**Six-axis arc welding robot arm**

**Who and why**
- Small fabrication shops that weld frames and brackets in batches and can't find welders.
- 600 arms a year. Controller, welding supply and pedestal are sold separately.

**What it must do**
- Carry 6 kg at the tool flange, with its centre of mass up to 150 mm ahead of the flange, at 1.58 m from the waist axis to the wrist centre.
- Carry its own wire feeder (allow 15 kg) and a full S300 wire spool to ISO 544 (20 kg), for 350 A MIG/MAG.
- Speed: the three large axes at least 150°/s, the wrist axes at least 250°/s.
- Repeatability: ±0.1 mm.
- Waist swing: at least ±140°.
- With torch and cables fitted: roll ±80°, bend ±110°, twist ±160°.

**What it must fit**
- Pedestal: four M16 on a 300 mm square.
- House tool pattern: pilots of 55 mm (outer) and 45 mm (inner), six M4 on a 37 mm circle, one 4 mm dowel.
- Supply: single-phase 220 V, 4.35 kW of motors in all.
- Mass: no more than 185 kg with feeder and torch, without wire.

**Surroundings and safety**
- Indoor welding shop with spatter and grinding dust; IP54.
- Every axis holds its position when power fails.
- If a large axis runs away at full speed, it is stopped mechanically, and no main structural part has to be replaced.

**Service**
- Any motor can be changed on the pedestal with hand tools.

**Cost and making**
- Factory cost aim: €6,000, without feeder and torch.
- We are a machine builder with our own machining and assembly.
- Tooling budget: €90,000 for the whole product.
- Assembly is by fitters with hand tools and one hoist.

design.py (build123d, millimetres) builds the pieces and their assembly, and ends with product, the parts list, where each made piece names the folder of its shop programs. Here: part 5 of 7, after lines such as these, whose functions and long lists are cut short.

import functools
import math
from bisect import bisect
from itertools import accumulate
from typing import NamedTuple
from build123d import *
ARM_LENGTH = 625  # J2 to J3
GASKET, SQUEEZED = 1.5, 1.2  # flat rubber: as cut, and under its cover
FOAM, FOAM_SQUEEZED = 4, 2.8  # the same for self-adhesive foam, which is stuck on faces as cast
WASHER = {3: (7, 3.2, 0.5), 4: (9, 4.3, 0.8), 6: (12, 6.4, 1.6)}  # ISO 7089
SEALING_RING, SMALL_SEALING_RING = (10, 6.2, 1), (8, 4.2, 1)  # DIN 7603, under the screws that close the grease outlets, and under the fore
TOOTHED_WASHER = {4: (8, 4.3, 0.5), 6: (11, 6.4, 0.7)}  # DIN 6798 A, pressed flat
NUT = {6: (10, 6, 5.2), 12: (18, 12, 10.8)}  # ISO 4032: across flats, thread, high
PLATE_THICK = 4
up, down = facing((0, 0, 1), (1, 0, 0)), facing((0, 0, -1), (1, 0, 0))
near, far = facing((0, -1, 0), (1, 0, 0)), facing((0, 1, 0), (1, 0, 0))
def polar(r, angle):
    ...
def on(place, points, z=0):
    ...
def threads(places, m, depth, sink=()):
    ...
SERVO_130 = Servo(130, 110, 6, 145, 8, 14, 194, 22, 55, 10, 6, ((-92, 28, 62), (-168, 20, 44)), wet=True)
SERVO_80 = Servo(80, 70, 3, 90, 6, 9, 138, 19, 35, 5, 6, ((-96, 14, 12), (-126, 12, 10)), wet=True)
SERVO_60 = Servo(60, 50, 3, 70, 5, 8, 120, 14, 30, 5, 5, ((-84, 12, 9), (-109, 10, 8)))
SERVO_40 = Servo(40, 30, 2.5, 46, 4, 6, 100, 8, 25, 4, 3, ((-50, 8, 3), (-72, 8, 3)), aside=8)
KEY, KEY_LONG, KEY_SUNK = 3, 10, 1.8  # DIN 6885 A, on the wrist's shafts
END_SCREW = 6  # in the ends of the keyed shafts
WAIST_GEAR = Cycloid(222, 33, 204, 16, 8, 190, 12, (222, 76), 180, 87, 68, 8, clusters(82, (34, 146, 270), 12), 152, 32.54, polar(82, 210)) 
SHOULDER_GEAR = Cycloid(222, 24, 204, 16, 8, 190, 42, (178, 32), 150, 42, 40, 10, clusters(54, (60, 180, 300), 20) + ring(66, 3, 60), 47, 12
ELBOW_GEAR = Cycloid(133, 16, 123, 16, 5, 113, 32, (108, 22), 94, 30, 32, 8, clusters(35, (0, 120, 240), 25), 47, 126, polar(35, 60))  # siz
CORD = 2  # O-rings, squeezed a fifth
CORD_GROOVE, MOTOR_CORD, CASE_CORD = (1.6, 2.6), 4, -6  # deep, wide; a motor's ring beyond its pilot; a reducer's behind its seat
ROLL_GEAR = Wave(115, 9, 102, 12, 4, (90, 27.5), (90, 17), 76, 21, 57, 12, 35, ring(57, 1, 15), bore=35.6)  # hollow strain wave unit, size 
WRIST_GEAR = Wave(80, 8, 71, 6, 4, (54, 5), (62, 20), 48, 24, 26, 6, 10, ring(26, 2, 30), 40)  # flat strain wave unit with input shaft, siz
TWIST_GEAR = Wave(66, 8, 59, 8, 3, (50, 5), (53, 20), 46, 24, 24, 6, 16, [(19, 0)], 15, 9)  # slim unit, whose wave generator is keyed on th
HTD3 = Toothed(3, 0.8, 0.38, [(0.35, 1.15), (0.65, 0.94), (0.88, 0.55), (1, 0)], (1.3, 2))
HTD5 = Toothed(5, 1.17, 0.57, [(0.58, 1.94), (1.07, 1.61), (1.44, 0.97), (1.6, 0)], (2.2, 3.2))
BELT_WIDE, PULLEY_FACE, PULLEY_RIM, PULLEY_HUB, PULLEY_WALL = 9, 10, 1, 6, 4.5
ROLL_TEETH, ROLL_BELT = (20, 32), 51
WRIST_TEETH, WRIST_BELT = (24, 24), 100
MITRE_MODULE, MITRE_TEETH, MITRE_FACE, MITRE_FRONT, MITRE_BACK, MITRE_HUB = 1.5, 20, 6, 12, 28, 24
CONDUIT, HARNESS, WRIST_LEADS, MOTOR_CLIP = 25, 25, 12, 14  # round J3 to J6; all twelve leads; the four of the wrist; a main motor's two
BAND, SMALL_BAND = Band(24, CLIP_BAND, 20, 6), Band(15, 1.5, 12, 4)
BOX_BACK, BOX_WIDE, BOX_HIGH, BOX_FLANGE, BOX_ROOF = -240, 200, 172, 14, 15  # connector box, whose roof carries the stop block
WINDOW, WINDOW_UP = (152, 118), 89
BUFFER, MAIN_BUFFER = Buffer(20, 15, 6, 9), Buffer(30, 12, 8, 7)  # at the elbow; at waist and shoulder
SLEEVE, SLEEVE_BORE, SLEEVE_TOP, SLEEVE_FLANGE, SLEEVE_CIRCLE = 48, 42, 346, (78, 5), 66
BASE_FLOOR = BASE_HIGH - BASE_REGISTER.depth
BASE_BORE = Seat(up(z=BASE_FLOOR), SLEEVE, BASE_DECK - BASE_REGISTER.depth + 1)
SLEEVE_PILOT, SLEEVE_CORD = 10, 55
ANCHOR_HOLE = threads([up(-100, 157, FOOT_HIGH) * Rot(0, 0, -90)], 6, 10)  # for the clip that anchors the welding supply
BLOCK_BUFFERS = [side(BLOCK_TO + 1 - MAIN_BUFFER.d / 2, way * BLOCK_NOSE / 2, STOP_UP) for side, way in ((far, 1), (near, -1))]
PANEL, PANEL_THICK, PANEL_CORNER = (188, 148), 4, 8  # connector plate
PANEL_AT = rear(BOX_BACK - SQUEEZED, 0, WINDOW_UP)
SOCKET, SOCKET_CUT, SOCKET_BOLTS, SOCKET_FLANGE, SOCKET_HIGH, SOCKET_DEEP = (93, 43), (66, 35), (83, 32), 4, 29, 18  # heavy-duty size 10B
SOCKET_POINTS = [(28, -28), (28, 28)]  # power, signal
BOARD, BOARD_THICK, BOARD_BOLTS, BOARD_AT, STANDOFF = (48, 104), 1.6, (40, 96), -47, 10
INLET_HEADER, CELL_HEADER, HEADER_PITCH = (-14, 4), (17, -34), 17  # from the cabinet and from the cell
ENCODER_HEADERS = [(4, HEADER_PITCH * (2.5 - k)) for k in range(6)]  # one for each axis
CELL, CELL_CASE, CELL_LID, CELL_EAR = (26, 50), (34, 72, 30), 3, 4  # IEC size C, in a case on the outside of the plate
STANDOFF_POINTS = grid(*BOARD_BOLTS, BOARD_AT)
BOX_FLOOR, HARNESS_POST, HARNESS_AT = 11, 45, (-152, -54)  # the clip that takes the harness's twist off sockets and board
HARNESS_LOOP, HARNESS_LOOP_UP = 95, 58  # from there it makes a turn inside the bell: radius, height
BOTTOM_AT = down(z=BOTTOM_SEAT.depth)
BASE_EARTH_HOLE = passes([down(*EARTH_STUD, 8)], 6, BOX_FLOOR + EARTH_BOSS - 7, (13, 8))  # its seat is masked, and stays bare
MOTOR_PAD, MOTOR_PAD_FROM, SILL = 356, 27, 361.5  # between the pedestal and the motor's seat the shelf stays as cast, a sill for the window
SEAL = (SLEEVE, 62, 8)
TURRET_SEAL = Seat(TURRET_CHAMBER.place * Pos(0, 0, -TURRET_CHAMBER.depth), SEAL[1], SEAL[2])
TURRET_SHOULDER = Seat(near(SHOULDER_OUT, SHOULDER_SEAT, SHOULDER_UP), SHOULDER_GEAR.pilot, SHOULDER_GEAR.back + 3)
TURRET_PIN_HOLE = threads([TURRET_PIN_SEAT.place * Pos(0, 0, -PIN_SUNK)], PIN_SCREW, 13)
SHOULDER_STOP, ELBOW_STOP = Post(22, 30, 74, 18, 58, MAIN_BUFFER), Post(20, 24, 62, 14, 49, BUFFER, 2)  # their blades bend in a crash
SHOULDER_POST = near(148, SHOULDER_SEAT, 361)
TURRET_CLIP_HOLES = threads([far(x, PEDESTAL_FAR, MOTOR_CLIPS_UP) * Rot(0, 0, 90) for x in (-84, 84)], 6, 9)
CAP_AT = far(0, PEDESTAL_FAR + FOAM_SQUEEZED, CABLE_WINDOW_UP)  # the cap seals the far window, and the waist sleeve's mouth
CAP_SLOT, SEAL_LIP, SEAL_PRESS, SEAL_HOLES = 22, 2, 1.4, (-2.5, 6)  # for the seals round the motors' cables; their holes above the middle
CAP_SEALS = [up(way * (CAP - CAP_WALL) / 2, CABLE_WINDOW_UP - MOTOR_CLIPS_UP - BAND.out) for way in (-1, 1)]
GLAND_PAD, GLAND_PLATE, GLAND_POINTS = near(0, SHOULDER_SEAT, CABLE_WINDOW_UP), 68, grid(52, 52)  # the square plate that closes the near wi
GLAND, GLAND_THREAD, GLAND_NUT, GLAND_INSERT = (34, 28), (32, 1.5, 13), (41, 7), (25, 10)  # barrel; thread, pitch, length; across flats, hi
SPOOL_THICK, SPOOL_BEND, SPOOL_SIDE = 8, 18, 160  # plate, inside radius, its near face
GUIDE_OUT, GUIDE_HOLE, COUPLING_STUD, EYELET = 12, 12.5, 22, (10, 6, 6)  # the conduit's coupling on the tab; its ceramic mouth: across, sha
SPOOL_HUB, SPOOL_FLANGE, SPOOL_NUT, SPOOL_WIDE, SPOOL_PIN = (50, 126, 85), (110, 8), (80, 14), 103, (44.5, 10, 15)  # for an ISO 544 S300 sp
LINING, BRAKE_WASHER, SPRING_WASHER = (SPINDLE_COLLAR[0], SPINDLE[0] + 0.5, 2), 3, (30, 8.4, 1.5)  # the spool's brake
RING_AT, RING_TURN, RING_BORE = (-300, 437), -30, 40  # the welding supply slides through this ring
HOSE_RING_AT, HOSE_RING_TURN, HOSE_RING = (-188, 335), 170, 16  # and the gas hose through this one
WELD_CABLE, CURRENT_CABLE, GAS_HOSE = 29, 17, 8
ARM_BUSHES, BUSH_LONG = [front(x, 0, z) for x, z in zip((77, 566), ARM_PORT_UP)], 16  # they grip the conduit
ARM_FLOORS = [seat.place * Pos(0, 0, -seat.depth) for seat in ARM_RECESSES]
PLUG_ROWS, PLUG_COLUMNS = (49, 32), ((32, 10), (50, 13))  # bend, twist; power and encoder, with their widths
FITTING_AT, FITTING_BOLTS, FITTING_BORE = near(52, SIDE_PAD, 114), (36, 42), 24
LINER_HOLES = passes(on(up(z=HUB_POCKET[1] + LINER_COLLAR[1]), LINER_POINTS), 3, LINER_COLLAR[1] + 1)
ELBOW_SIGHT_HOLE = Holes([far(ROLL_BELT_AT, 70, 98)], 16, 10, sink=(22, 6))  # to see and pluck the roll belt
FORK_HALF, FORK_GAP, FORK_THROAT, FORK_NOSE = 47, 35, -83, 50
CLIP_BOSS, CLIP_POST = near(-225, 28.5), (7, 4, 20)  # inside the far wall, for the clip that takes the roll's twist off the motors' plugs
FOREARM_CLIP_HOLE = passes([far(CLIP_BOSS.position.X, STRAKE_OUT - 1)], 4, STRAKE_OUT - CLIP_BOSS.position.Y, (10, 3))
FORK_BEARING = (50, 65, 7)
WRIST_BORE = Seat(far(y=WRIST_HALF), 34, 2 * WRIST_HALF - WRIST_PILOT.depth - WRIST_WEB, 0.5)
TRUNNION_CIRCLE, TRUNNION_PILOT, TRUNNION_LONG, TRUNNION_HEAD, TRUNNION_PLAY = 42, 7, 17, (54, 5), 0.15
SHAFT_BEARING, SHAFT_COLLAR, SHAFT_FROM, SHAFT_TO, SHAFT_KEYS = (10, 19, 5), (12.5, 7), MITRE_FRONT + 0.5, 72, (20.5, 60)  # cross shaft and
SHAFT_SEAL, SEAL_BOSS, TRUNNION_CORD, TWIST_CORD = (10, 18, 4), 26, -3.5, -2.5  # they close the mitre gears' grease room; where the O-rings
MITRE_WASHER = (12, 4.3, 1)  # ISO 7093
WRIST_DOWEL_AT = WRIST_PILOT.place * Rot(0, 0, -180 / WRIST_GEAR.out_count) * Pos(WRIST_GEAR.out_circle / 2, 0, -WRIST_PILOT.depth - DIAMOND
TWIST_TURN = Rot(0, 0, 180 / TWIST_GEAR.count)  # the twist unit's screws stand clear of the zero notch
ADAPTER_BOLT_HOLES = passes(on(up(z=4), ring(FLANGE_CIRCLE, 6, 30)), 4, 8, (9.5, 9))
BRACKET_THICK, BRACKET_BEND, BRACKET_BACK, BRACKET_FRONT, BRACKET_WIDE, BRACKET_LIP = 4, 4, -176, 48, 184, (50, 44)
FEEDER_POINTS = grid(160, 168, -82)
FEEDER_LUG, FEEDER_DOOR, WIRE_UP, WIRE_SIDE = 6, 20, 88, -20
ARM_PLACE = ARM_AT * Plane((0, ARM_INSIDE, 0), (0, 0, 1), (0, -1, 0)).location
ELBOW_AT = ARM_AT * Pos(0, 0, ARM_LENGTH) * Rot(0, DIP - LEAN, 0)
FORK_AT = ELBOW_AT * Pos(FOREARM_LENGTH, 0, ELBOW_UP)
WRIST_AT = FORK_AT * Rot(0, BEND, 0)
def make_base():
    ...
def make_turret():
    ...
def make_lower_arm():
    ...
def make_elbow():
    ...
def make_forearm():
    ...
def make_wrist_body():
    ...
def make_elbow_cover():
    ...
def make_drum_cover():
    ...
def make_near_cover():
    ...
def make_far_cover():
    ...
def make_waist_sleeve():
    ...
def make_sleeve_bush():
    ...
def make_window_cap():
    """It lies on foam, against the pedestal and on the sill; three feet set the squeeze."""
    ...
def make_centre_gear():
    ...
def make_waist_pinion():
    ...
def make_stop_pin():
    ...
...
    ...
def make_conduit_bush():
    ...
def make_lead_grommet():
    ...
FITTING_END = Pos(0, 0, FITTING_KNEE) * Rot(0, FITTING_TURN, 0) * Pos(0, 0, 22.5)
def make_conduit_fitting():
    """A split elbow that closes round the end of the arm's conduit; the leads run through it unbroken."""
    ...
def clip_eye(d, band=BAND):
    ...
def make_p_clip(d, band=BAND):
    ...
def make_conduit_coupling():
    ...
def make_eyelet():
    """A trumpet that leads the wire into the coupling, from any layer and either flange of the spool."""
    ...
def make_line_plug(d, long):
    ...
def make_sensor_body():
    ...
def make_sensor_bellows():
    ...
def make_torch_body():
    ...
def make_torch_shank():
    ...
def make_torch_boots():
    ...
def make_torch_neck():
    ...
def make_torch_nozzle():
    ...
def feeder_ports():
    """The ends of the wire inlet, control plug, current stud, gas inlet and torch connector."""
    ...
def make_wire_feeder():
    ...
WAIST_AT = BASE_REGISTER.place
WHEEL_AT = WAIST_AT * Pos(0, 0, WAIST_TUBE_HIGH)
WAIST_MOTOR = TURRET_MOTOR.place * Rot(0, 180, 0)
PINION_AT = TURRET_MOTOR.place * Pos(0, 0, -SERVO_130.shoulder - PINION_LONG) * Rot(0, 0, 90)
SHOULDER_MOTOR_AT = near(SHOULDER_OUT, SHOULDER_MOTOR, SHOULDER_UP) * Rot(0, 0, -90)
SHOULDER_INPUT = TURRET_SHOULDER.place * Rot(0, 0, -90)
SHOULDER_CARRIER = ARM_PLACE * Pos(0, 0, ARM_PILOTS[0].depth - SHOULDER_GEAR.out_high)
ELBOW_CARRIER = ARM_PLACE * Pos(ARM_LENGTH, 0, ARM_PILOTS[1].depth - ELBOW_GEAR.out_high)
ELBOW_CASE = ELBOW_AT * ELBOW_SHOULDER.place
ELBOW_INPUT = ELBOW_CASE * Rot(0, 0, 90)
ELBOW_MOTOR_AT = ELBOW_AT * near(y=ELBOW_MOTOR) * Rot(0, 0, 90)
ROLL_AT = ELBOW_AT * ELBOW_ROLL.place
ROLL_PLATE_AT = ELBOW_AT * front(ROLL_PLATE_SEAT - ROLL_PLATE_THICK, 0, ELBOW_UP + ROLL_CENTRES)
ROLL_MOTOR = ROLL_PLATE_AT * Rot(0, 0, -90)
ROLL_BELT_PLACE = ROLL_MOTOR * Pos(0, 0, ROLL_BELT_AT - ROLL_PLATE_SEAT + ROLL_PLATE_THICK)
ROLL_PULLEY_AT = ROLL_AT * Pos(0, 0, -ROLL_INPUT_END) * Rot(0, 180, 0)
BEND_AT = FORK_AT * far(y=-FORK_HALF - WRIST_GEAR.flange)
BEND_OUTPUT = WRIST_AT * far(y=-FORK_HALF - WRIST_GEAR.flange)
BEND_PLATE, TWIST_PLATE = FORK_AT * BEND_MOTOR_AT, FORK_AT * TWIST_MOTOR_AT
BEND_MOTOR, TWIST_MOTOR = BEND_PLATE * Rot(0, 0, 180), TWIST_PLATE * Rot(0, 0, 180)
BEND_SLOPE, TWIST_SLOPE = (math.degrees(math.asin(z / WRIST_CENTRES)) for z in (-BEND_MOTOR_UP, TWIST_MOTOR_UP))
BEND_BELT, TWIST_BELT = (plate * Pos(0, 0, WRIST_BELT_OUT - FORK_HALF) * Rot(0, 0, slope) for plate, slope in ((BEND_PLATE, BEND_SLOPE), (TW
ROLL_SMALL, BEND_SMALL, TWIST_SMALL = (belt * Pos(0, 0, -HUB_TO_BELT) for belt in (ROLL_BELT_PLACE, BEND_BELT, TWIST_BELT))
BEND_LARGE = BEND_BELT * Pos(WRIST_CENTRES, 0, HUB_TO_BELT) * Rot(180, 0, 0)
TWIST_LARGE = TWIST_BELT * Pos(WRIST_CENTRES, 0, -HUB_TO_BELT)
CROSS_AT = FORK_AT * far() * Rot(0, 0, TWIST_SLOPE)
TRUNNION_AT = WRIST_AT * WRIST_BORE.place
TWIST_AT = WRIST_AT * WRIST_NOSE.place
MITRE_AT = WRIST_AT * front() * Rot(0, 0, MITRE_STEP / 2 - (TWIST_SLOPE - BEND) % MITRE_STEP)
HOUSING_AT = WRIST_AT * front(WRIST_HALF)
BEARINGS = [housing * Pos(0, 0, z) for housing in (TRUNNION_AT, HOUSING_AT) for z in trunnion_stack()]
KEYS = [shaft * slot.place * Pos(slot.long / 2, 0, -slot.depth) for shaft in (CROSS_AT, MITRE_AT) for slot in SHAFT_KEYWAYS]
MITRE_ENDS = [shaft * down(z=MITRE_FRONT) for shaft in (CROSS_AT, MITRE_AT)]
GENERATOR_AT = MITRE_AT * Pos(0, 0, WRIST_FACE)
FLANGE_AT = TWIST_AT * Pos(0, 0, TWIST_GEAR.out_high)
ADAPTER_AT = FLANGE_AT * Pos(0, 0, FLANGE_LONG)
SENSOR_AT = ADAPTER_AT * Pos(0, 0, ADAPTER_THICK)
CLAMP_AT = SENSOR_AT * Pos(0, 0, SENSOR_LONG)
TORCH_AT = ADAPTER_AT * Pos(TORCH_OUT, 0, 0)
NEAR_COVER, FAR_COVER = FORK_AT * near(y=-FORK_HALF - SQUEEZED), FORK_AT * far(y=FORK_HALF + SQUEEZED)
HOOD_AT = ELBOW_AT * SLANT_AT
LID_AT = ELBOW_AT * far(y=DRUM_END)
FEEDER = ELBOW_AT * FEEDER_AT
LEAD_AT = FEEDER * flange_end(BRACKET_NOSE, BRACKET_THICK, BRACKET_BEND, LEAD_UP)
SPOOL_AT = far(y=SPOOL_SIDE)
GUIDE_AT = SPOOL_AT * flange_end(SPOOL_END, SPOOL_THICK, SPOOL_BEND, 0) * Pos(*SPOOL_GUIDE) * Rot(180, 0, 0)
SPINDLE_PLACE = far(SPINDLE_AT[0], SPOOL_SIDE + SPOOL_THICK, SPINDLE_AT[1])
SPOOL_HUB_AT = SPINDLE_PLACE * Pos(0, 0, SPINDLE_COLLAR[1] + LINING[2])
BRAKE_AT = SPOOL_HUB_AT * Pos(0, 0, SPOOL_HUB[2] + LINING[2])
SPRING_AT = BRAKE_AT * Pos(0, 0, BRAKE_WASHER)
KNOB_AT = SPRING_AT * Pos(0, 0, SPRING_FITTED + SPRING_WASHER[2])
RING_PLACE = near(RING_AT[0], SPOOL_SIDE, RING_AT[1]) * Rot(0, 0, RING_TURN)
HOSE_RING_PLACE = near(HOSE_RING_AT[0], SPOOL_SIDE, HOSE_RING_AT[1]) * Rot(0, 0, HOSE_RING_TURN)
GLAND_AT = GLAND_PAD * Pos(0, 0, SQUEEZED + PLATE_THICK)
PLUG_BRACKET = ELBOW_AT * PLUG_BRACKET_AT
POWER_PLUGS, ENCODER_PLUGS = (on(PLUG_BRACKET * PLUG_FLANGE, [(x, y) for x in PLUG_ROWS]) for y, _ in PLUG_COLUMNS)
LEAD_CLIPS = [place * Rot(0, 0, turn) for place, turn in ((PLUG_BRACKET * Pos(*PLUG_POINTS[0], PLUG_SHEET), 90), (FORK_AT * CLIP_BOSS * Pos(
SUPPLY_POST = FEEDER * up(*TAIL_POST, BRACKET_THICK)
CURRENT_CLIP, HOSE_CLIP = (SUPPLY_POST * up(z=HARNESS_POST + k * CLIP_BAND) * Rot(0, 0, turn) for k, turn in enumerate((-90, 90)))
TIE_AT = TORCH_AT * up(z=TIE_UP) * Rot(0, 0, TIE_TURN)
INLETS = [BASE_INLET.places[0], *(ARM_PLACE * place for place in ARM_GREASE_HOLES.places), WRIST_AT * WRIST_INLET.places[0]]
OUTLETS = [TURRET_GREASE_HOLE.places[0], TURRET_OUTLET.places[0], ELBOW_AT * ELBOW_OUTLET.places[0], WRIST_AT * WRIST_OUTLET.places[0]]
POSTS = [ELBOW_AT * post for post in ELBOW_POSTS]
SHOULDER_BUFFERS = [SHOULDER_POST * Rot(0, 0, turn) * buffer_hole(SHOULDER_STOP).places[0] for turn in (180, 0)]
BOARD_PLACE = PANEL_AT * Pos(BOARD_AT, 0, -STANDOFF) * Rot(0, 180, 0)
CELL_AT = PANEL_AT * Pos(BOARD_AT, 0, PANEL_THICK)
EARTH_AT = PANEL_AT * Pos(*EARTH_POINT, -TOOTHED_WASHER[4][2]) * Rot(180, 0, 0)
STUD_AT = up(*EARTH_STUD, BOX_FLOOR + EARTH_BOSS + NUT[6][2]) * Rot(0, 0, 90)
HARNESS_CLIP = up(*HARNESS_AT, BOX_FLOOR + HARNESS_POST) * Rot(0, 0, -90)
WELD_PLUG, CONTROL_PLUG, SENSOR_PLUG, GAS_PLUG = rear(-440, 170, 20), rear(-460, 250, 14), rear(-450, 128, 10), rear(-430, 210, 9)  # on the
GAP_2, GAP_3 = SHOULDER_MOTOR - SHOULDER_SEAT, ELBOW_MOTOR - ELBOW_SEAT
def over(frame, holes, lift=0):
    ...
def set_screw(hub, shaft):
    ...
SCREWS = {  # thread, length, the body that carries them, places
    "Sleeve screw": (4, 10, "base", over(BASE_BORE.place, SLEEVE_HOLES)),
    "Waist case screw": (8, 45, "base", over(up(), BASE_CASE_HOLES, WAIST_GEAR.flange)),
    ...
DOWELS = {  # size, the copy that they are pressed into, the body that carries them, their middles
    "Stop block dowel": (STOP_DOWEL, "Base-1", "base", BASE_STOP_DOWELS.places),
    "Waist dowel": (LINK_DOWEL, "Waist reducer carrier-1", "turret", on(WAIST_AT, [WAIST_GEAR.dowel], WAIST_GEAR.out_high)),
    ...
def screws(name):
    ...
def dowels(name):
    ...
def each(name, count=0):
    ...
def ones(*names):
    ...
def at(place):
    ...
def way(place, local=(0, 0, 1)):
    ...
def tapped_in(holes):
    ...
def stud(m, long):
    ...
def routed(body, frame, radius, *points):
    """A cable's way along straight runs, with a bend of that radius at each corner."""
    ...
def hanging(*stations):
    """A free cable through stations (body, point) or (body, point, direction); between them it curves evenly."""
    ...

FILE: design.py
def beside(through, x, y):
    """One lead of a bundle that runs untwisted along through, and ends upright with this lead at x, y."""
    offset, last, lead = Vector(x, y), Vector(0, 0, 1), []
    for body, spot, heading in through[::-1]:
        heading = Vector(heading)
        offset, last = offset - (last + heading) * (offset.dot(heading) / (1 + last.dot(heading))), heading
        lead.append((body, Vector(spot) + offset, heading))
    return hanging(*lead[::-1])


def into(end, long):
    """The last two points of a cable that runs straight into a plug."""
    return end * Pos(0, 0, long), end


if __name__ == "__main__":
    stator, rotor, brake, encoder, plugs = ({s: make(s) for s in (SERVO_130, SERVO_80, SERVO_60, SERVO_40)} for make in (make_servo_stator, make_servo_rotor, make_servo_brake, make_servo_encoder, make_servo_plugs))
    mitre, mitre_shaft, grub, post, buffer = make_mitre_gear(), make_mitre_shaft(), make_set_screw(), make_stop_post(), make_buffer(BUFFER)
    small_pulley, large_pulley = make_pulley(HTD3, WRIST_TEETH[0], SERVO_40.shaft, SERVO_40.key), make_pulley(HTD3, WRIST_TEETH[1], WRIST_GEAR.shaft, KEY, flanged=False)
    wrist_belt, sleeve_bush, shim, shaft_spacer, circlip, key = make_belt(HTD3, WRIST_TEETH, WRIST_BELT), make_sleeve_bush(), make_mitre_shim(), make_shaft_spacer(), make_circlip(), make_key()
    lining, mitre_washer = make_washer(LINING), make_washer(MITRE_WASHER)
    case_ring, motor_ring = make_o_ring(WAIST_GEAR.pilot - CORD_GROOVE[0]), make_o_ring(SERVO_130.pilot + MOTOR_CORD)
    wrist_plate, nipple, socket, standoff = make_wrist_motor_plate(), make_grease_nipple(), make_socket(), make_hexagon(5.5, 3, STANDOFF)
    inner_ring, outer_ring = make_bearing_ring(SHAFT_BEARING, False), make_bearing_ring(SHAFT_BEARING, True)

    carrier_ring, side_gasket, bush, lock_nut, motor_clip = make_o_ring(SHOULDER_GEAR.seal), make_side_gasket(), make_conduit_bush(), make_lock_nut(), make_p_clip(MOTOR_CLIP)
    washer, sealing_ring = {m: make_washer(size) for m, size in WASHER.items()}, make_washer(SEALING_RING)
    harness_post, lead_clip, cable_seal, main_buffer = make_hexagon(13, 6, HARNESS_POST), make_p_clip(WRIST_LEADS, SMALL_BAND), make_cable_seal(), make_buffer(MAIN_BUFFER)
    (power_socket, encoder_socket), (power_plug, encoder_plug) = ([make(wide) for _, wide in PLUG_COLUMNS] for make in (make_lead_socket, make_lead_plug))
    sunk = Pos(0, 0, -CORD_GROOVE[0] / 2)
    assembly = Compound(children=[
        make_base(),  # Base-1
        BOTTOM_AT * make_bottom_gasket(),  # Bottom gasket-1
        BOTTOM_AT * Pos(0, 0, SQUEEZED) * make_bottom_cover(),  # Bottom cover-1
        BASE_BORE.place * sunk * make_o_ring(SLEEVE_CORD),  # Sleeve O-ring-1
        BASE_BORE.place * make_waist_sleeve(),  # Waist sleeve-1
        *[place * sleeve_bush for place in (up(z=SLEEVE_TOP), down(z=BASE_FLOOR - SLEEVE_PILOT))],  # Sleeve bush
        WAIST_AT * make_cycloid_case(WAIST_GEAR),  # Waist reducer case-1
        WAIST_AT * make_cycloid_carrier(WAIST_GEAR),  # Waist reducer carrier-1
        WAIST_AT * make_waist_input(),  # Waist reducer input-1
        *[seat * Pos(0, 0, CASE_CORD) * case_ring for seat in (WAIST_AT, TURRET_SHOULDER.place)],  # Reducer O-ring
        WAIST_AT * Pos(0, 0, WAIST_GEAR.out_high) * sunk * make_o_ring(WAIST_GEAR.seal),  # Waist carrier O-ring-1
        WHEEL_AT * make_centre_gear(),  # Centre gear-1
        make_stop_block(),  # Stop block-1
        PANEL_AT * Pos(0, 0, -SQUEEZED) * make_connector_gasket(),  # Connector gasket-1
        PANEL_AT * make_connector_plate(),  # Connector plate-1
        PANEL_AT * Pos(*SOCKET_POINTS[0], PANEL_THICK) * socket,  # Power socket-1
        PANEL_AT * Pos(*SOCKET_POINTS[1], PANEL_THICK) * socket,  # Signal socket-1
        *[place * standoff for place in on(PANEL_AT, STANDOFF_POINTS, -STANDOFF)],  # Standoff
        BOARD_PLACE * make_encoder_board(),  # Encoder board-1
        CELL_AT * make_cell_case(),  # Cell case-1
        CELL_AT * far(z=CELL_CASE[2] - CELL[0] / 2 - 0.2) * make_cell(),  # Back-up cell-1
        CELL_AT * Pos(0, 0, CELL_CASE[2]) * make_cell_lid(),  # Cell lid-1
        EARTH_AT * down() * make_washer(TOOTHED_WASHER[4]),  # Plate earth washer-1
        EARTH_AT * make_earth_lug(4),  # Earth lug-1
        BASE_EARTH_HOLE.places[0] * make_washer(TOOTHED_WASHER[6]),  # Base earth washer-1
        STUD_AT * Pos(0, 0, -NUT[6][2]) * make_hexagon(*NUT[6]),  # Earth stud nut-1
        STUD_AT * make_earth_lug(6),  # Base earth lug-1
        *[place * lock_nut for place in (STUD_AT * Pos(0, 0, 1), RING_PLACE * down(z=-SPOOL_THICK), *on(FEEDER * down(), FEEDER_POINTS), HOSE_RING_PLACE * down(z=-SPOOL_THICK))],  # Lock nut
        *[place * harness_post for place in (HARNESS_CLIP * Pos(0, 0, -HARNESS_POST), SUPPLY_POST)],  # Harness post
        HARNESS_CLIP * make_p_clip(HARNESS),  # Harness clip-1
        ANCHOR_HOLE.places[0] * make_p_clip(WELD_CABLE),  # Cable clip-1
        make_turret(),  # Turret-1
        TURRET_SEAL.place * Pos(0, 0, -SEAL[2]) * make_shaft_seal(*SEAL),  # Waist seal-1
        TURRET_PIN_HOLE.places[0] * make_stop_pin(),  # Stop pin-1
        GLAND_PAD * make_gland_gasket(),  # Gland gasket-1
        GLAND_PAD * Pos(0, 0, SQUEEZED) * make_gland_plate(),  # Gland plate-1
        GLAND_AT * make_conduit_gland(),  # Conduit gland-1
        GLAND_AT * make_gland_insert(),  # Gland insert-1
        GLAND_AT * down(z=-PLATE_THICK) * make_hexagon(GLAND_NUT[0], GLAND_THREAD[0], GLAND_NUT[1]),  # Gland nut-1
        CAP_AT * Pos(0, 0, -FOAM_SQUEEZED) * make_cap_gasket(),  # Cap gasket-1
        up(0, CAP_AT.position.Y, SILL) * Rot(0, 0, 180) * make_sill_gasket(),  # Sill gasket-1
        *[CAP_AT * place * cable_seal for place in CAP_SEALS],  # Cable seal
        CAP_AT * make_window_cap(),  # Window cap-1
        *[motor * stator[SERVO_130] for motor in (WAIST_MOTOR, SHOULDER_MOTOR_AT)],  # Main motor stator
        *[motor * rotor[SERVO_130] for motor in (WAIST_MOTOR * Rot(0, 0, 90), SHOULDER_MOTOR_AT)],  # Main motor rotor
        *[motor * brake[SERVO_130] for motor in (WAIST_MOTOR, SHOULDER_MOTOR_AT)],  # Main motor brake
        *[motor * encoder[SERVO_130] for motor in (WAIST_MOTOR, SHOULDER_MOTOR_AT)],  # Main motor encoder
        *[motor * plugs[SERVO_130] for motor in (WAIST_MOTOR, SHOULDER_MOTOR_AT)],  # Main motor plugs
        *[motor * sunk * motor_ring for motor in (WAIST_MOTOR, SHOULDER_MOTOR_AT)],  # Main motor O-ring
        PINION_AT * make_waist_pinion(),  # Waist pinion-1
        PINION_AT * down() * make_pinion_washer(),  # Pinion washer-1
        TURRET_SHOULDER.place * make_cycloid_case(SHOULDER_GEAR),  # Shoulder reducer case-1
        SHOULDER_CARRIER * make_cycloid_carrier(SHOULDER_GEAR),  # Shoulder reducer carrier-1
        SHOULDER_INPUT * make_input_gear(SHOULDER_GEAR, SERVO_130, GAP_2),  # Shoulder reducer input-1
        *[place * Pos(0, 0, c.out_high) * sunk * carrier_ring for place, c in ((SHOULDER_CARRIER, SHOULDER_GEAR), (ELBOW_CARRIER, ELBOW_GEAR))],  # Carrier O-ring
        SHOULDER_POST * make_shoulder_stop(),  # Shoulder stop-1
        *[place * post for place in POSTS],  # Stop post
        *[place * main_buffer for place in BLOCK_BUFFERS + SHOULDER_BUFFERS],  # Main buffer
        *[place * buffer_hole(ELBOW_STOP).places[0] * buffer for place in POSTS],  # Buffer
        *[place * nipple for place in INLETS],  # Grease nipple
        *[place * sealing_ring for place in OUTLETS],  # Sealing ring
        *[place * motor_clip for place in TURRET_CLIP_HOLES.places],  # Motor cable clip
        SPOOL_AT * make_spool_arm(),  # Spool arm-1
        SPINDLE_PLACE * make_spool_spindle(),  # Spool spindle-1
        *[place * down() * lining for place in (SPOOL_HUB_AT, BRAKE_AT)],  # Brake lining
        SPOOL_HUB_AT * make_spool_hub(),  # Spool hub-1
        SPOOL_HUB_AT * Pos(0, 0, SPOOL_FLANGE[1] + SPOOL_WIDE) * make_spool_nut(),  # Spool nut-1
        BRAKE_AT * make_brake_washer(),  # Brake washer-1
        SPRING_AT * make_brake_spring(),  # Brake spring-1
        KNOB_AT * down() * make_washer(SPRING_WASHER),  # Spring washer-1
        KNOB_AT * make_star_knob(),  # Star knob-1
        KNOB_AT * make_knob_stud(),  # Knob stud-1
        GUIDE_AT * down(z=-SPOOL_THICK) * make_hexagon(*NUT[12]),  # Coupling nut-1
        GUIDE_AT * make_conduit_coupling(),  # Conduit coupling-1
        GUIDE_AT * Pos(0, 0, -COUPLING_STUD) * make_eyelet(),  # Wire eyelet-1
        RING_PLACE * make_p_clip(RING_BORE),  # Guide ring-1
        HOSE_RING_PLACE * make_p_clip(HOSE_RING),  # Hose ring-1
        ARM_PLACE * make_lower_arm(),  # Lower arm-1
        ARM_PLACE * ARM_FLOORS[0] * make_shoulder_ring(),  # Shoulder clamp ring-1
        ARM_PLACE * ARM_FLOORS[1] * make_elbow_ring(),  # Elbow clamp ring-1
        *[ARM_PLACE * place * bush for place in ARM_BUSHES],  # Conduit bush
        ELBOW_CASE * make_cycloid_case(ELBOW_GEAR),  # Elbow reducer case-1
        ELBOW_CARRIER * make_cycloid_carrier(ELBOW_GEAR),  # Elbow reducer carrier-1
        ELBOW_INPUT * make_input_gear(ELBOW_GEAR, SERVO_80, GAP_3),  # Elbow reducer input-1
        ELBOW_CASE * Pos(0, 0, CASE_CORD) * make_o_ring(ELBOW_GEAR.pilot - CORD_GROOVE[0]),  # Elbow case O-ring-1
        ELBOW_AT * make_elbow(),  # Elbow housing-1
        ELBOW_MOTOR_AT * stator[SERVO_80],  # Elbow motor stator-1
        ELBOW_MOTOR_AT * rotor[SERVO_80],  # Elbow motor rotor-1
        ELBOW_MOTOR_AT * brake[SERVO_80],  # Elbow motor brake-1
        ELBOW_MOTOR_AT * encoder[SERVO_80],  # Elbow motor encoder-1
        ELBOW_MOTOR_AT * plugs[SERVO_80],  # Elbow motor plugs-1
        ELBOW_MOTOR_AT * sunk * make_o_ring(SERVO_80.pilot + MOTOR_CORD),  # Elbow motor O-ring-1
        PLUG_BRACKET * make_plug_bracket(),  # Plug bracket-1
        *[place * power_socket for place in POWER_PLUGS],  # Wrist power socket
        *[place * power_plug for place in POWER_PLUGS],  # Wrist power plug
        *[place * encoder_socket for place in ENCODER_PLUGS],  # Wrist encoder socket
        *[place * encoder_plug for place in ENCODER_PLUGS],  # Wrist encoder plug
        *[place * lead_clip for place in LEAD_CLIPS],  # Lead clip
        LID_AT * make_drum_gasket(),  # Drum gasket-1
        LID_AT * Pos(0, 0, SQUEEZED) * make_drum_cover(),  # Drum cover-1
        HOOD_AT * make_elbow_gasket(),  # Elbow gasket-1
        HOOD_AT * Pos(0, 0, SQUEEZED) * make_elbow_cover(),  # Elbow cover-1
        ELBOW_AT * FITTING_AT * make_conduit_fitting(),  # Conduit fitting-1
        ELBOW_AT * ELBOW_SIGHT_HOLE.places[0] * make_sight_plug(),  # Sight plug-1
        ROLL_PLATE_AT * make_roll_motor_plate(),  # Roll motor plate-1
        ROLL_MOTOR * stator[SERVO_60],  # Roll motor stator-1
        ROLL_MOTOR * rotor[SERVO_60],  # Roll motor rotor-1
        ROLL_MOTOR * brake[SERVO_60],  # Roll motor brake-1
        ROLL_MOTOR * encoder[SERVO_60],  # Roll motor encoder-1
        ROLL_MOTOR * plugs[SERVO_60],  # Roll motor plugs-1
        ROLL_SMALL * make_pulley(HTD5, ROLL_TEETH[0], SERVO_60.shaft, SERVO_60.key),  # Roll motor pulley-1
        ROLL_BELT_PLACE * make_belt(HTD5, ROLL_TEETH, ROLL_BELT),  # Roll belt-1
        ROLL_PULLEY_AT * make_roll_pulley(),  # Roll pulley-1
        ROLL_AT * make_wave_case(ROLL_GEAR),  # Roll reducer case-1
        ROLL_AT * make_wave_output(ROLL_GEAR),  # Roll reducer output-1
        ROLL_AT * make_roll_input(),  # Roll reducer input-1
        ROLL_AT * make_roll_hub(),  # Roll hub-1
        ROLL_AT * make_roll_liner(),  # Roll liner-1
        *[place * washer[3] for place in over(ROLL_AT, LINER_HOLES)],  # Liner washer
        FEEDER * make_feeder_bracket(),  # Feeder bracket-1
        LEAD_AT * make_lead_grommet(),  # Lead grommet-1
        FEEDER * make_wire_feeder(),  # Wire feeder-1
        *[place * washer[6] for place in on(FEEDER, FEEDER_POINTS, BRACKET_THICK + FEEDER_LUG)],  # Feeder washer
        CURRENT_CLIP * make_p_clip(CURRENT_CABLE),  # Current cable clip-1
        HOSE_CLIP * make_p_clip(GAS_HOSE),  # Hose clip-1
        FORK_AT * make_forearm(),  # Forearm-1
        FORK_AT * CLIP_BOSS * make_hexagon(*CLIP_POST),  # Lead post-1
        FORK_AT * FOREARM_CLIP_HOLE.places[0] * make_washer(SMALL_SEALING_RING),  # Post sealing ring-1
        *[place * wrist_plate for place in (BEND_PLATE, TWIST_PLATE)],  # Wrist motor plate
        *[motor * stator[SERVO_40] for motor in (BEND_MOTOR, TWIST_MOTOR)],  # Wrist motor stator
        *[plate * Rot(0, 0, slope) * rotor[SERVO_40] for plate, slope in ((BEND_PLATE, BEND_SLOPE), (TWIST_PLATE, TWIST_SLOPE))],  # Wrist motor rotor
        *[motor * brake[SERVO_40] for motor in (BEND_MOTOR, TWIST_MOTOR)],  # Wrist motor brake
        *[motor * encoder[SERVO_40] for motor in (BEND_MOTOR, TWIST_MOTOR)],  # Wrist motor encoder
        *[motor * plugs[SERVO_40] for motor in (BEND_MOTOR, TWIST_MOTOR)],  # Wrist motor plugs
        *[place * small_pulley for place in (BEND_SMALL, TWIST_SMALL)],  # Wrist motor pulley
        *[place * large_pulley for place in (BEND_LARGE, TWIST_LARGE)],  # Wrist pulley
        *[place * wrist_belt for place in (BEND_BELT, TWIST_BELT)],  # Wrist belt
        BEND_AT * make_wave_case(WRIST_GEAR),  # Bend reducer case-1
        BEND_OUTPUT * make_wave_output(WRIST_GEAR),  # Bend reducer output-1
        BEND_OUTPUT * Pos(0, 0, WRIST_GEAR.out_high) * sunk * make_o_ring(WRIST_GEAR.seal),  # Bend output O-ring-1
        BEND_AT * Rot(0, 0, -BEND_SLOPE) * make_bend_input(),  # Bend reducer input-1
        *[FORK_AT * near(y=y) * side_gasket for y in (-FORK_HALF, FORK_HALF + GASKET)],  # Side gasket
        NEAR_COVER * make_near_cover(),  # Near cover-1
        FAR_COVER * make_far_cover(),  # Far cover-1
        WRIST_AT * make_wrist_body(),  # Wrist body-1
        TRUNNION_AT * make_trunnion(),  # Trunnion-1
        TRUNNION_AT * Pos(0, 0, TRUNNION_CORD) * make_o_ring(WRIST_BORE.d - CORD_GROOVE[0]),  # Trunnion O-ring-1
        TRUNNION_AT * down(z=TRUNNION_LONG + SHAFT_SEAL[2]) * make_shaft_seal(*SHAFT_SEAL),  # Cross shaft seal-1
        TRUNNION_AT * make_fork_spacer(),  # Fork spacer-1
        TRUNNION_AT * Pos(0, 0, FORK_SPACER[2]) * make_bearing_ring(FORK_BEARING, True),  # Fork bearing outer ring-1
        TRUNNION_AT * Pos(0, 0, FORK_SPACER[2]) * make_bearing_ring(FORK_BEARING, False),  # Fork bearing inner ring-1
        HOUSING_AT * make_twist_housing(),  # Twist housing-1
        *[place * outer_ring for place in BEARINGS],  # Shaft bearing outer ring
        *[place * inner_ring for place in BEARINGS],  # Shaft bearing inner ring
        *[place * Pos(0, 0, SHAFT_BEARING[2]) * shaft_spacer for place in BEARINGS[::2]],  # Shaft spacer
        *[place * circlip for place in BEARINGS[::2]],  # Circlip
        CROSS_AT * mitre_shaft,  # Cross shaft-1
        MITRE_AT * mitre_shaft,  # Twist shaft-1
        *[place * Pos(0, 0, MITRE_BACK) * shim for place in (CROSS_AT, MITRE_AT)],  # Mitre shim
        *[place * mitre for place in (CROSS_AT, MITRE_AT)],  # Mitre gear
        *[place * mitre_washer for place in MITRE_ENDS],  # Mitre washer
        *[place * key for place in KEYS],  # Key
        *[set_screw(hub, s.shaft) * grub for hub, s in ((ROLL_SMALL, SERVO_60), (BEND_SMALL, SERVO_40), (TWIST_SMALL, SERVO_40), (BEND_LARGE, WRIST_GEAR), (TWIST_LARGE, WRIST_GEAR))],  # Set screw
        TWIST_AT * TWIST_TURN * make_wave_case(TWIST_GEAR),  # Twist reducer case-1
        TWIST_AT * Pos(0, 0, TWIST_CORD) * make_o_ring(TWIST_GEAR.back[0] - CORD_GROOVE[0]),  # Twist case O-ring-1
        TWIST_AT * make_wave_output(TWIST_GEAR),  # Twist reducer output-1
        FLANGE_AT * sunk * make_o_ring(TWIST_GEAR.seal),  # Twist output O-ring-1
        GENERATOR_AT * make_twist_input(),  # Twist reducer input-1
        FLANGE_AT * make_tool_flange(),  # Tool flange-1
        ADAPTER_AT * make_sensor_adapter(),  # Sensor adapter-1
        *[place * washer[4] for place in over(ADAPTER_AT, ADAPTER_BOLT_HOLES)],  # Adapter washer
        SENSOR_AT * make_sensor_body(),  # Collision sensor-1
        SENSOR_AT * make_sensor_bellows(),  # Sensor bellows-1
        CLAMP_AT * make_torch_clamp(),  # Torch clamp-1
        TORCH_AT * make_torch_body(),  # Torch body-1
        TORCH_AT * make_torch_shank(),  # Torch shank-1
        TORCH_AT * make_torch_boots(),  # Torch boots-1
        TORCH_AT * make_torch_neck(),  # Torch neck-1
        TORCH_AT * make_torch_nozzle(),  # Torch nozzle-1
        TIE_AT * make_lead_tie(),  # Lead tie-1
        WELD_PLUG * make_line_plug(40, 100),  # Weld plug-1
        CONTROL_PLUG * make_line_plug(28, 60),  # Control plug-1
        SENSOR_PLUG * make_line_plug(20, 55),  # Sensor plug-1
        GAS_PLUG * make_line_plug(18, 45),  # Gas plug-1
        *dowels("Stop block dowel"),  # Stop block dowel
        *dowels("Waist dowel"),  # Waist dowel
        *dowels("Shoulder post dowel"),  # Shoulder post dowel
        *dowels("Shoulder dowel"),  # Shoulder dowel
        *dowels("Elbow dowel"),  # Elbow dowel
        *dowels("Elbow post dowel"),  # Elbow post dowel
        *dowels("Hub dowel"),  # Hub dowel
        *dowels("Forearm dowel"),  # Forearm dowel
        WRIST_AT * WRIST_DOWEL_AT * make_diamond_pin(),  # Wrist dowel-1
        *dowels("Flange dowel"),  # Flange dowel
        *dowels("Tool dowel"),  # Tool dowel
        *dowels("Clamp dowel"),  # Clamp dowel
        *screws("Sleeve screw"),  # Sleeve screw
        *screws("Waist case screw"),  # Waist case screw
        *screws("Stop block screw"),  # Stop block screw
        *screws("Connector plate screw"),  # Connector plate screw
        *screws("Socket screw"),  # Socket screw
        *screws("Standoff screw"),  # Standoff screw
        *screws("Board screw"),  # Board screw
        *screws("Cell case screw"),  # Cell case screw
        *screws("Cell lid screw"),  # Cell lid screw
        *screws("Earth screw"),  # Earth screw
        *screws("Harness post screw"),  # Harness post screw
        *screws("Earth stud screw"),  # Earth stud screw
        *screws("Anchor screw"),  # Anchor screw
        *screws("Bottom cover screw"),  # Bottom cover screw
        *screws("Harness clip screw"),  # Harness clip screw
        *screws("Centre gear screw"),  # Centre gear screw
        *screws("Pinion screw"),  # Pinion screw
        *screws("Turret screw"),  # Turret screw
        *screws("Waist motor screw"),  # Waist motor screw
        *screws("Stop pin screw"),  # Stop pin screw
        *screws("Shoulder case screw"),  # Shoulder case screw
        *screws("Shoulder motor screw"),  # Shoulder motor screw
        *screws("Shoulder post screw"),  # Shoulder post screw
        *screws("Window cap screw"),  # Window cap screw
        *screws("Gland plate screw"),  # Gland plate screw
        *screws("Spool arm screw"),  # Spool arm screw
        *screws("Spindle screw"),  # Spindle screw
        *screws("Ring screw"),  # Ring screw
        *screws("Motor clip screw"),  # Motor clip screw
        *screws("Waist outlet screw"),  # Waist outlet screw
        *screws("Shoulder outlet screw"),  # Shoulder outlet screw
        *screws("Shoulder input screw"),  # Shoulder input screw
        *screws("Shoulder carrier screw"),  # Shoulder carrier screw
        *screws("Elbow carrier screw"),  # Elbow carrier screw
        *screws("Elbow input screw"),  # Elbow input screw
        *screws("Elbow case screw"),  # Elbow case screw
        *screws("Elbow motor screw"),  # Elbow motor screw
        *screws("Plug bracket screw"),  # Plug bracket screw
        *screws("Elbow outlet screw"),  # Elbow outlet screw
        *screws("Roll case screw"),  # Roll case screw
        *screws("Roll motor screw"),  # Roll motor screw
        *screws("Roll plate screw"),  # Roll plate screw
        *screws("Elbow cover screw"),  # Elbow cover screw
        *screws("Drum cover screw"),  # Drum cover screw
        *screws("Conduit fitting screw"),  # Conduit fitting screw
        *screws("Elbow post screw"),  # Elbow post screw
        *screws("Bracket screw"),  # Bracket screw
        *screws("Feeder screw"),  # Feeder screw
        *screws("Supply post screw"),  # Supply post screw
        *screws("Supply clip screw"),  # Supply clip screw
        *screws("Roll pulley screw"),  # Roll pulley screw
        *screws("Hub screw"),  # Hub screw

        *screws("Liner screw"),  # Liner screw
        *screws("Forearm screw"),  # Forearm screw
        *screws("Lead post screw"),  # Lead post screw
        *screws("Lead clip screw"),  # Lead clip screw
        *screws("Bend case screw"),  # Bend case screw
        *screws("Bend motor screw"),  # Bend motor screw
        *screws("Twist motor screw"),  # Twist motor screw
        *screws("Bend plate screw"),  # Bend plate screw
        *screws("Twist plate screw"),  # Twist plate screw
        *screws("Near cover screw"),  # Near cover screw
        *screws("Far cover screw"),  # Far cover screw
        *screws("Wrist body screw"),  # Wrist body screw
        *screws("Trunnion screw"),  # Trunnion screw
        *screws("Housing screw"),  # Housing screw
        *screws("Twist case screw"),  # Twist case screw
        *screws("Wrist outlet screw"),  # Wrist outlet screw
        *screws("Cross shaft screw"),  # Cross shaft screw
        *screws("Twist shaft screw"),  # Twist shaft screw
        *screws("Generator screw"),  # Generator screw
        *screws("Flange screw"),  # Flange screw
        *screws("Adapter screw"),  # Adapter screw
        *screws("Sensor screw"),  # Sensor screw
        *screws("Clamp mount screw"),  # Clamp mount screw
        *screws("Clamp screw"),  # Clamp screw
    ])

    RED, BLACK, DARK = "#b8122e paint", "#1c1c1e paint", "#2e2f31 paint"

    def made(folder, material, finish):
        return {"folder": folder, "material": material, "finish": finish}

    def bought(name, material, finish, grams, **more):
        return {"bought": name, "material": material, "finish": finish, "grams": grams, **more}

    def servo(name, sold, s, grams):
        end = {"threads": tapped_in(threads([up(z=s.shaft_long)], END_SCREW, 19))} if s.wet else {}
        return {f"{name} stator": bought(sold, "electrical steel", BLACK, round(0.57 * grams)), f"{name} rotor": bought(sold, "alloy steel", "bright steel", round(0.22 * grams), **end),
                f"{name} brake": bought(sold, "steel", BLACK, round(0.17 * grams)), f"{name} encoder": bought(sold, "aluminium", "#3a1c26 paint", round(0.04 * grams)),
                f"{name} plugs": bought(sold, "aluminium", "dark grey paint", round(0.0027 * plugs[s].volume, 1))}

    def cycloid(name, sold, c, grams, finish, **more):
        return {f"{name} case": bought(sold, "alloy steel", finish, round(0.4 * grams)), f"{name} carrier": bought(sold, "alloy steel", finish, round(0.55 * grams), threads=tapped_in(out_threads(c))),
                f"{name} input": bought(sold, "alloy steel", "bright steel", round(0.05 * grams), **more)}

    def wave(name, sold, w, grams, finish, **more):
        return {f"{name} case": bought(sold, "alloy steel", finish, round(0.68 * grams)), f"{name} output": bought(sold, "bearing steel", "bright steel", round(0.28 * grams), threads=tapped_in(wave_threads(w))),
                f"{name} input": bought(sold, "alloy steel", "bright steel", round(0.04 * grams), **more)}

    def o_ring(middle):
        return bought(f"O-ring {middle - CORD:.0f} x {CORD}, NBR", "rubber NBR", "black rubber", round(middle / 80, 1))

    def pulley(kind, form, teeth, shaft, grams):
        return bought(f"{kind} HTD {form.pitch}M pulley with keyway and set screw, {teeth} teeth, for 9 mm belt, bore {shaft}", "aluminium 6061", "aluminium", grams,
                      threads=tapped_in(threads([far(0, shaft / 2 + PULLEY_WALL, PULLEY_HUB / 2)], 4, PULLEY_WALL)))

    def belt(form, teeth, grams):
        return bought(f"timing belt round-tooth {form.pitch} mm, 9 wide, endless, {form.pitch * teeth} long, {teeth} teeth", "rubber", "black rubber", grams, flexible=True)

    def hub_thread(male, start, end):
        return [{"male": male, "d": SPOOL_HUB[0], "pitch": 3, "from": [0, 0, start], "to": [0, 0, end]}]

    def motor(name, k=1):
        return [f"{name} {part}-{k}" for part in ("stator", "brake", "encoder", "plugs")]

    def unit(name):
        return ones(*(f"{name} {part}" for part in ("case", "input", "carrier" if name.split()[0] in ("Waist", "Shoulder", "Elbow") else "output")))

    def hinge(name, parent, child, place, span=None, drawn=0):
        return {"name": name, "type": "hinge", "on": parent, "moves": child, "at": at(place), "axis": way(place), **({"range": [v - drawn for v in span]} if span else {})}

    def put(names, place, travel=60, local=(0, 0, 1)):
        return {"put": ones(names) if isinstance(names, str) else names, "from": way(place, local), "travel": travel}

    def fasten(name, past=30):
        return put(each(name), SCREWS[name][3][0], SCREWS[name][1] + past)

    def pin(name, past=10):
        return put(each(name), DOWELS[name][3][0], DOWELS[name][0][1] + past)

    def from_scallops(side):
        names = [name for name, place in zip(each("Forearm screw"), SCREWS["Forearm screw"][3]) if side * place.position.Y > 0]
        return {"put": names, "path": [way(ROLL_AT, (0, 0, 30)), [0, 80 * side, 0]]}

    def through_hatch(name, side):
        return {"put": [name], "path": [way(ELBOW_AT, move) for move in ((0, 0, 50), (0, side, 0), (-160, 0, 0))]}

    def first(*names):
        return {"put": ones(*names)}

    def laid_in(name, how):
        return {"put": ones(name), "in_place": how}

    def group(name, *steps):
        return {"group": name, "steps": list(steps)}

    def on_shaft(name, hub, k, local=(0, 0, 1)):
        return [put(name, hub, 40, local), put(f"Set screw-{k}", hub, 15, (0, 1, 0))]

    def mitre_unit(k, shaft, place):
        """A shaft goes into its housing with both bearings; then its gear is drawn up against the shim."""
        bearing = lambda n: ones(f"Shaft bearing inner ring-{n}", f"Shaft bearing outer ring-{n}")
        return [group(shaft.lower(), first(shaft), put(bearing(2 * k - 1), place, 40, BACK), put(f"Shaft spacer-{k}", place), put(bearing(2 * k), place)), put(["@" + shaft.lower()], place, 70, BACK),
                put(f"Circlip-{k}", place, 40, BACK), put(f"Mitre shim-{k}", place, 40, BACK), put(f"Key-{2 * k - 1}", KEYS[2 * k - 2], 30),
                put(f"Mitre gear-{k}", place, 40, BACK), put(f"Mitre washer-{k}", place, 20, BACK), fasten(shaft + " screw")]

    def buffers(b, grams):
        return bought(f"polyurethane buffer {b.d} x {b.high} with M{b.m} stud", "polyurethane", "#b89a1e plastic", grams, threads=stud(b.m, b.stud))

    def gland_thread(male, start, end):
        return [{"male": male, "d": GLAND_THREAD[0], "pitch": GLAND_THREAD[1], "from": [0, 0, start], "to": [0, 0, end]}]

    def connector(name, sold, grams):
        return {f"{name} {half}": bought(f"latching panel connector, 3 mm pitch, keyed, crimp contacts, {sold}", "PA6", "black plastic", grams) for half in ("socket", "plug")}

    BACK = (0, 0, -1)
    TORCH_UNIT, SENSOR_UNIT = "robot MIG torch, 350 A, air cooled, 22 degree neck, keyed insulating shank", "torch collision sensor, 24 V, normally closed"
    KNOB_UNIT, HUB_UNIT = "clamping knob 40, seven lobes, with protruding steel bush and M8 x 20 stud", "insulating spool hub for S300 spools, bore 20, with drive pin and ring nut"
    GLAND_UNIT, COUPLING_UNIT = "swivel gland M32 x 1.5 for conduit 25, IP65, with a slit insert that grips eight leads", "insulating wire conduit bulkhead coupling M12, with ceramic inlet"
    WRIST_SOCKETS, WRIST_PLUGS = (each(f"Wrist power {half}", 2) + each(f"Wrist encoder {half}", 2) for half in ("socket", "plug"))
    TORCH_PARTS = ("Torch body", "Torch shank", "Torch boots", "Torch neck", "Torch nozzle")
    bodies = {
        "base": ones("Base"),
        "turret": ones("Turret", "Waist reducer carrier", "Waist seal", "Stop pin", "Window cap", "Shoulder reducer case", "Reducer O-ring-2", "Shoulder stop", "Main buffer-3", "Main buffer-4", "Spool arm", "Spool spindle",
                       "Gland gasket", "Gland plate", "Conduit gland", "Gland insert", "Gland nut", "Cap gasket", "Sill gasket", "Cable seal", "Cable seal-2", "Wire eyelet", "Hose ring", "Lock nut-7",
                       "Brake washer", "Brake spring", "Spring washer", "Star knob", "Knob stud", "Conduit coupling", "Coupling nut", "Guide ring", "Lock nut-2", "Waist carrier O-ring")
        + motor("Main motor") + motor("Main motor", 2) + each("Main motor O-ring", 2) + each("Motor cable clip", 2) + each("Sealing ring", 2) + each("Brake lining", 2),
        "spool": ones("Spool hub", "Spool nut"),
        "waist input": ones("Waist reducer input", "Centre gear"),
        "waist rotor": ones("Main motor rotor", "Waist pinion", "Pinion washer"),
        "shoulder rotor": ones("Main motor rotor-2", "Shoulder reducer input"),
        "lower arm": ones("Lower arm", "Shoulder reducer carrier", "Elbow reducer carrier", "Shoulder clamp ring", "Elbow clamp ring", "Grease nipple-2", "Grease nipple-3") + each("Carrier O-ring", 2) + each("Conduit bush", 2),
        "elbow": ones("Elbow housing", "Elbow reducer case", "Elbow case O-ring", "Elbow motor O-ring", "Drum gasket", "Drum cover", "Elbow gasket", "Elbow cover", "Conduit fitting", "Sight plug", "Stop post", "Stop post-2",
                      "Buffer", "Buffer-2", "Roll motor plate", "Roll belt", "Roll reducer case", "Feeder bracket", "Lead grommet", "Wire feeder", "Sealing ring-3",
                      "Plug bracket", "Lead clip", "Harness post-2", "Current cable clip", "Hose clip")
        + WRIST_SOCKETS + WRIST_PLUGS + motor("Elbow motor") + motor("Roll motor") + each("Feeder washer", 4) + each("Lock nut", 6)[2:],
        "elbow rotor": ones("Elbow motor rotor", "Elbow reducer input"),
        "roll rotor": ones("Roll motor rotor", "Roll motor pulley", "Set screw"),
        "roll input": ones("Roll reducer input", "Roll pulley"),
        "forearm": ones("Forearm", "Roll reducer output", "Roll hub", "Roll liner", "Bend reducer case", "Near cover", "Far cover", "Fork bearing outer ring", "Lead post", "Lead clip-2", "Post sealing ring")
        + each("Wrist motor plate", 2) + each("Wrist belt", 2) + motor("Wrist motor") + motor("Wrist motor", 2) + each("Side gasket", 2) + each("Liner washer", 3),
        "bend rotor": ones("Wrist motor rotor", "Wrist motor pulley", "Set screw-2"),
        "bend input": ones("Bend reducer input", "Wrist pulley", "Set screw-4"),
        "twist rotor": ones("Wrist motor rotor-2", "Wrist motor pulley-2", "Set screw-3"),
        "wrist": ones("Wrist body", "Wrist dowel", "Bend reducer output", "Bend output O-ring", "Trunnion", "Trunnion O-ring", "Cross shaft seal", "Fork bearing inner ring", "Fork spacer", "Twist housing", "Twist reducer case",
                      "Twist case O-ring", "Grease nipple-4", "Sealing ring-4") + each("Shaft bearing outer ring", 4) + each("Shaft spacer", 2) + each("Circlip", 2),
        "cross shaft": ones("Cross shaft", "Wrist pulley-2", "Set screw-5", "Mitre gear", "Mitre shim", "Mitre washer") + each("Key", 2) + each("Shaft bearing inner ring", 2),
        "twist input": ones("Twist shaft", "Twist reducer input", "Mitre gear-2", "Mitre shim-2", "Mitre washer-2") + each("Key", 4)[2:] + each("Shaft bearing inner ring", 4)[2:],
        "flange": ones("Tool flange", "Twist reducer output", "Twist output O-ring", "Sensor adapter", "Collision sensor", "Sensor bellows", "Torch clamp", *TORCH_PARTS, "Lead tie") + each("Adapter washer", 6),
    }
    for name, (_, _, carrier, _) in {**SCREWS, **DOWELS}.items():
        bodies[carrier] += each(name)

    # Supply, from the cabinet through the two sockets in the base:
    #   220 V drive outputs, power socket: J1 and J2 6 A (18 A peak) on 1.5 mm2 and doubled poles, J3 3 A (9 A) on 0.75 mm2, J4 2.8 A on 0.5 mm2, J5 and J6 1.3 A on 0.25 mm2. The drives trip on overload.
    #   Earth, power socket: a core in each motor's cable, and wires of their own to the connector plate and the base's stud, each on a serrated washer.
    #   24 V 3 A from the brake relays, power socket: a pair of 0.25 mm2 in each motor's power cable. The cabinet's two-channel stop relay cuts drives and brakes together.
    #   5 V 1 A and six serial pairs, signal socket: to the encoder board, which adds the 3.6 V back-up cell (0.5 mA with the power off: two years), and on from a header for each encoder on six screened cores of 0.14 mm2.
    #   Screens: the encoders' go from the signal socket over a contact of each header and plug to the encoders' cases, and through the board's standoffs to the plate. Those of the power leads are earthed at both ends.
    #   J1 and J2 have their own cables through the waist sleeve. J3 to J6 share the conduit from the turret up the lower arm, which they fill by half, and part in the elbow.
    #   J5 and J6 are plugged there, behind the J4 belt, so that belt and forearm come off with the wrist motors in place. All are thin-walled ETFE torsion cable: 180 degrees a metre, the wrist's four leads 360.
    # And from three plugs on the floor, in one sleeve to the feeder:
    #   Weld plug, from the welder: 350 A on 70 mm2. The work lead runs from the welder to the bench.
    #   Control plug, from the welder: the 24 V 4 A lines of feed motor, feed encoder and gas valve, and the arc's sense line.
    #   Sensor plug, from the cabinet: 24 V through the collision sensor's closed contact to the stop relay, so that a torch crash stops the drives.
    WORLD, POWER, SIGNAL, EARTH = up(), "black plastic", "dark grey plastic", "#7fa32b plastic"
    ends = {name: [place * end for end in plug_ends(s)] for name, place, s in (("waist", WAIST_MOTOR, SERVO_130), ("shoulder", SHOULDER_MOTOR_AT, SERVO_130), ("elbow", ELBOW_MOTOR_AT, SERVO_80),
                                                                             ("roll", ROLL_MOTOR, SERVO_60), ("bend", BEND_MOTOR, SERVO_40), ("twist", TWIST_MOTOR, SERVO_40))}
    ports = [FEEDER * end for end in feeder_ports()]
    socket_x, mouth = BOX_BACK - SQUEEZED - PANEL_THICK + SOCKET_DEEP, lambda point: (BOARD_PLACE * Pos(*point, BOARD_THICK)).position
    inlet, cell_header, headers = mouth(INLET_HEADER), mouth(CELL_HEADER), dict(zip(ends, map(mouth, ENCODER_HEADERS)))
    eye, held = (HARNESS_CLIP * clip_eye(HARNESS)).position, (TURRET_CLIP_HOLES.places[0] * clip_eye(MOTOR_CLIP)).position
    power, sealed, signal = ((held.Y, held.Z + rise) for rise in (*SEAL_HOLES, 4.5))
    low, high, pole = WINDOW_UP + SOCKET_POINTS[0][1], WINDOW_UP + SOCKET_POINTS[1][1], -SOCKET_POINTS[0][0]
    anchor, guide, hose_guide = (ANCHOR_HOLE.places[0] * clip_eye(WELD_CABLE)).position, RING_PLACE * clip_eye(RING_BORE), HOSE_RING_PLACE * clip_eye(HOSE_RING)
    AHEAD, UPWARD, PARTING = (1, 0, 0), (0, 0, 1), Vector(-270, anchor.Y, WELD_CABLE / 2 + 3)
    # The twelve leads gather behind the connector plate, where they are drawn through one another, and a fold lets it come out by 150
    # From the clip to the turret's seals and gland they lie free for about a metre, so that the waist twists them by less than 180 degrees a metre.
    fold = routed("base", WORLD, 36, (-140, 15, 62), (-95, 15, 62), (-95, -58, 138), (-202, -58, 138), (-202, eye.Y, eye.Z), eye + Vector(14, 0, 0))
    bundle = hanging(*fold,
                     *(("base", (*polar(HARNESS_LOOP, turn), HARNESS_LOOP_UP), (*polar(1, turn + 90), 0)) for turn in range(-120, 130, 60)),
                     ("base", (-70, 34, 64), (0.3, -1, 0.25)), ("base", (-28, 3, 84), (1, -0.25, 0.8)), ("base", (0, 0, 145), UPWARD), ("base", (0, 0, BASE_FLOOR + 10), UPWARD))
    conduit = hanging(("turret", GLAND_AT * Pos(0, 0, GLAND[1]), way(GLAND_AT)), ("turret", (22, -186, 402)), ("turret", (80, -226, 419)), ("lower arm", (128, -214, 456)), ("lower arm", ARM_PLACE * Pos(-9, 0, 92)),
                      ("lower arm", ARM_PLACE * ARM_BUSHES[0], way(ARM_PLACE, (1, 0, -0.1))), ("lower arm", ARM_PLACE * Pos(320, 0, 44)), ("lower arm", ARM_PLACE * ARM_BUSHES[1], way(ARM_PLACE, (1, 0, 0.15))),
                      ("lower arm", ARM_PLACE * Pos(ARM_LENGTH + 3, -3, 93)), *(("elbow", ELBOW_AT * Pos(*point)) for point in ((32, -229, 27), (90, -243, 57), (126, -203, 89), (111, -151, 110))),
                      ("elbow", ELBOW_AT * FITTING_AT * FITTING_END, way(ELBOW_AT * FITTING_AT * FITTING_END, BACK)))

    def cable(d, finish, *parts):
        return {"d": d, "finish": finish, "through": [point for part in parts for point in part]}
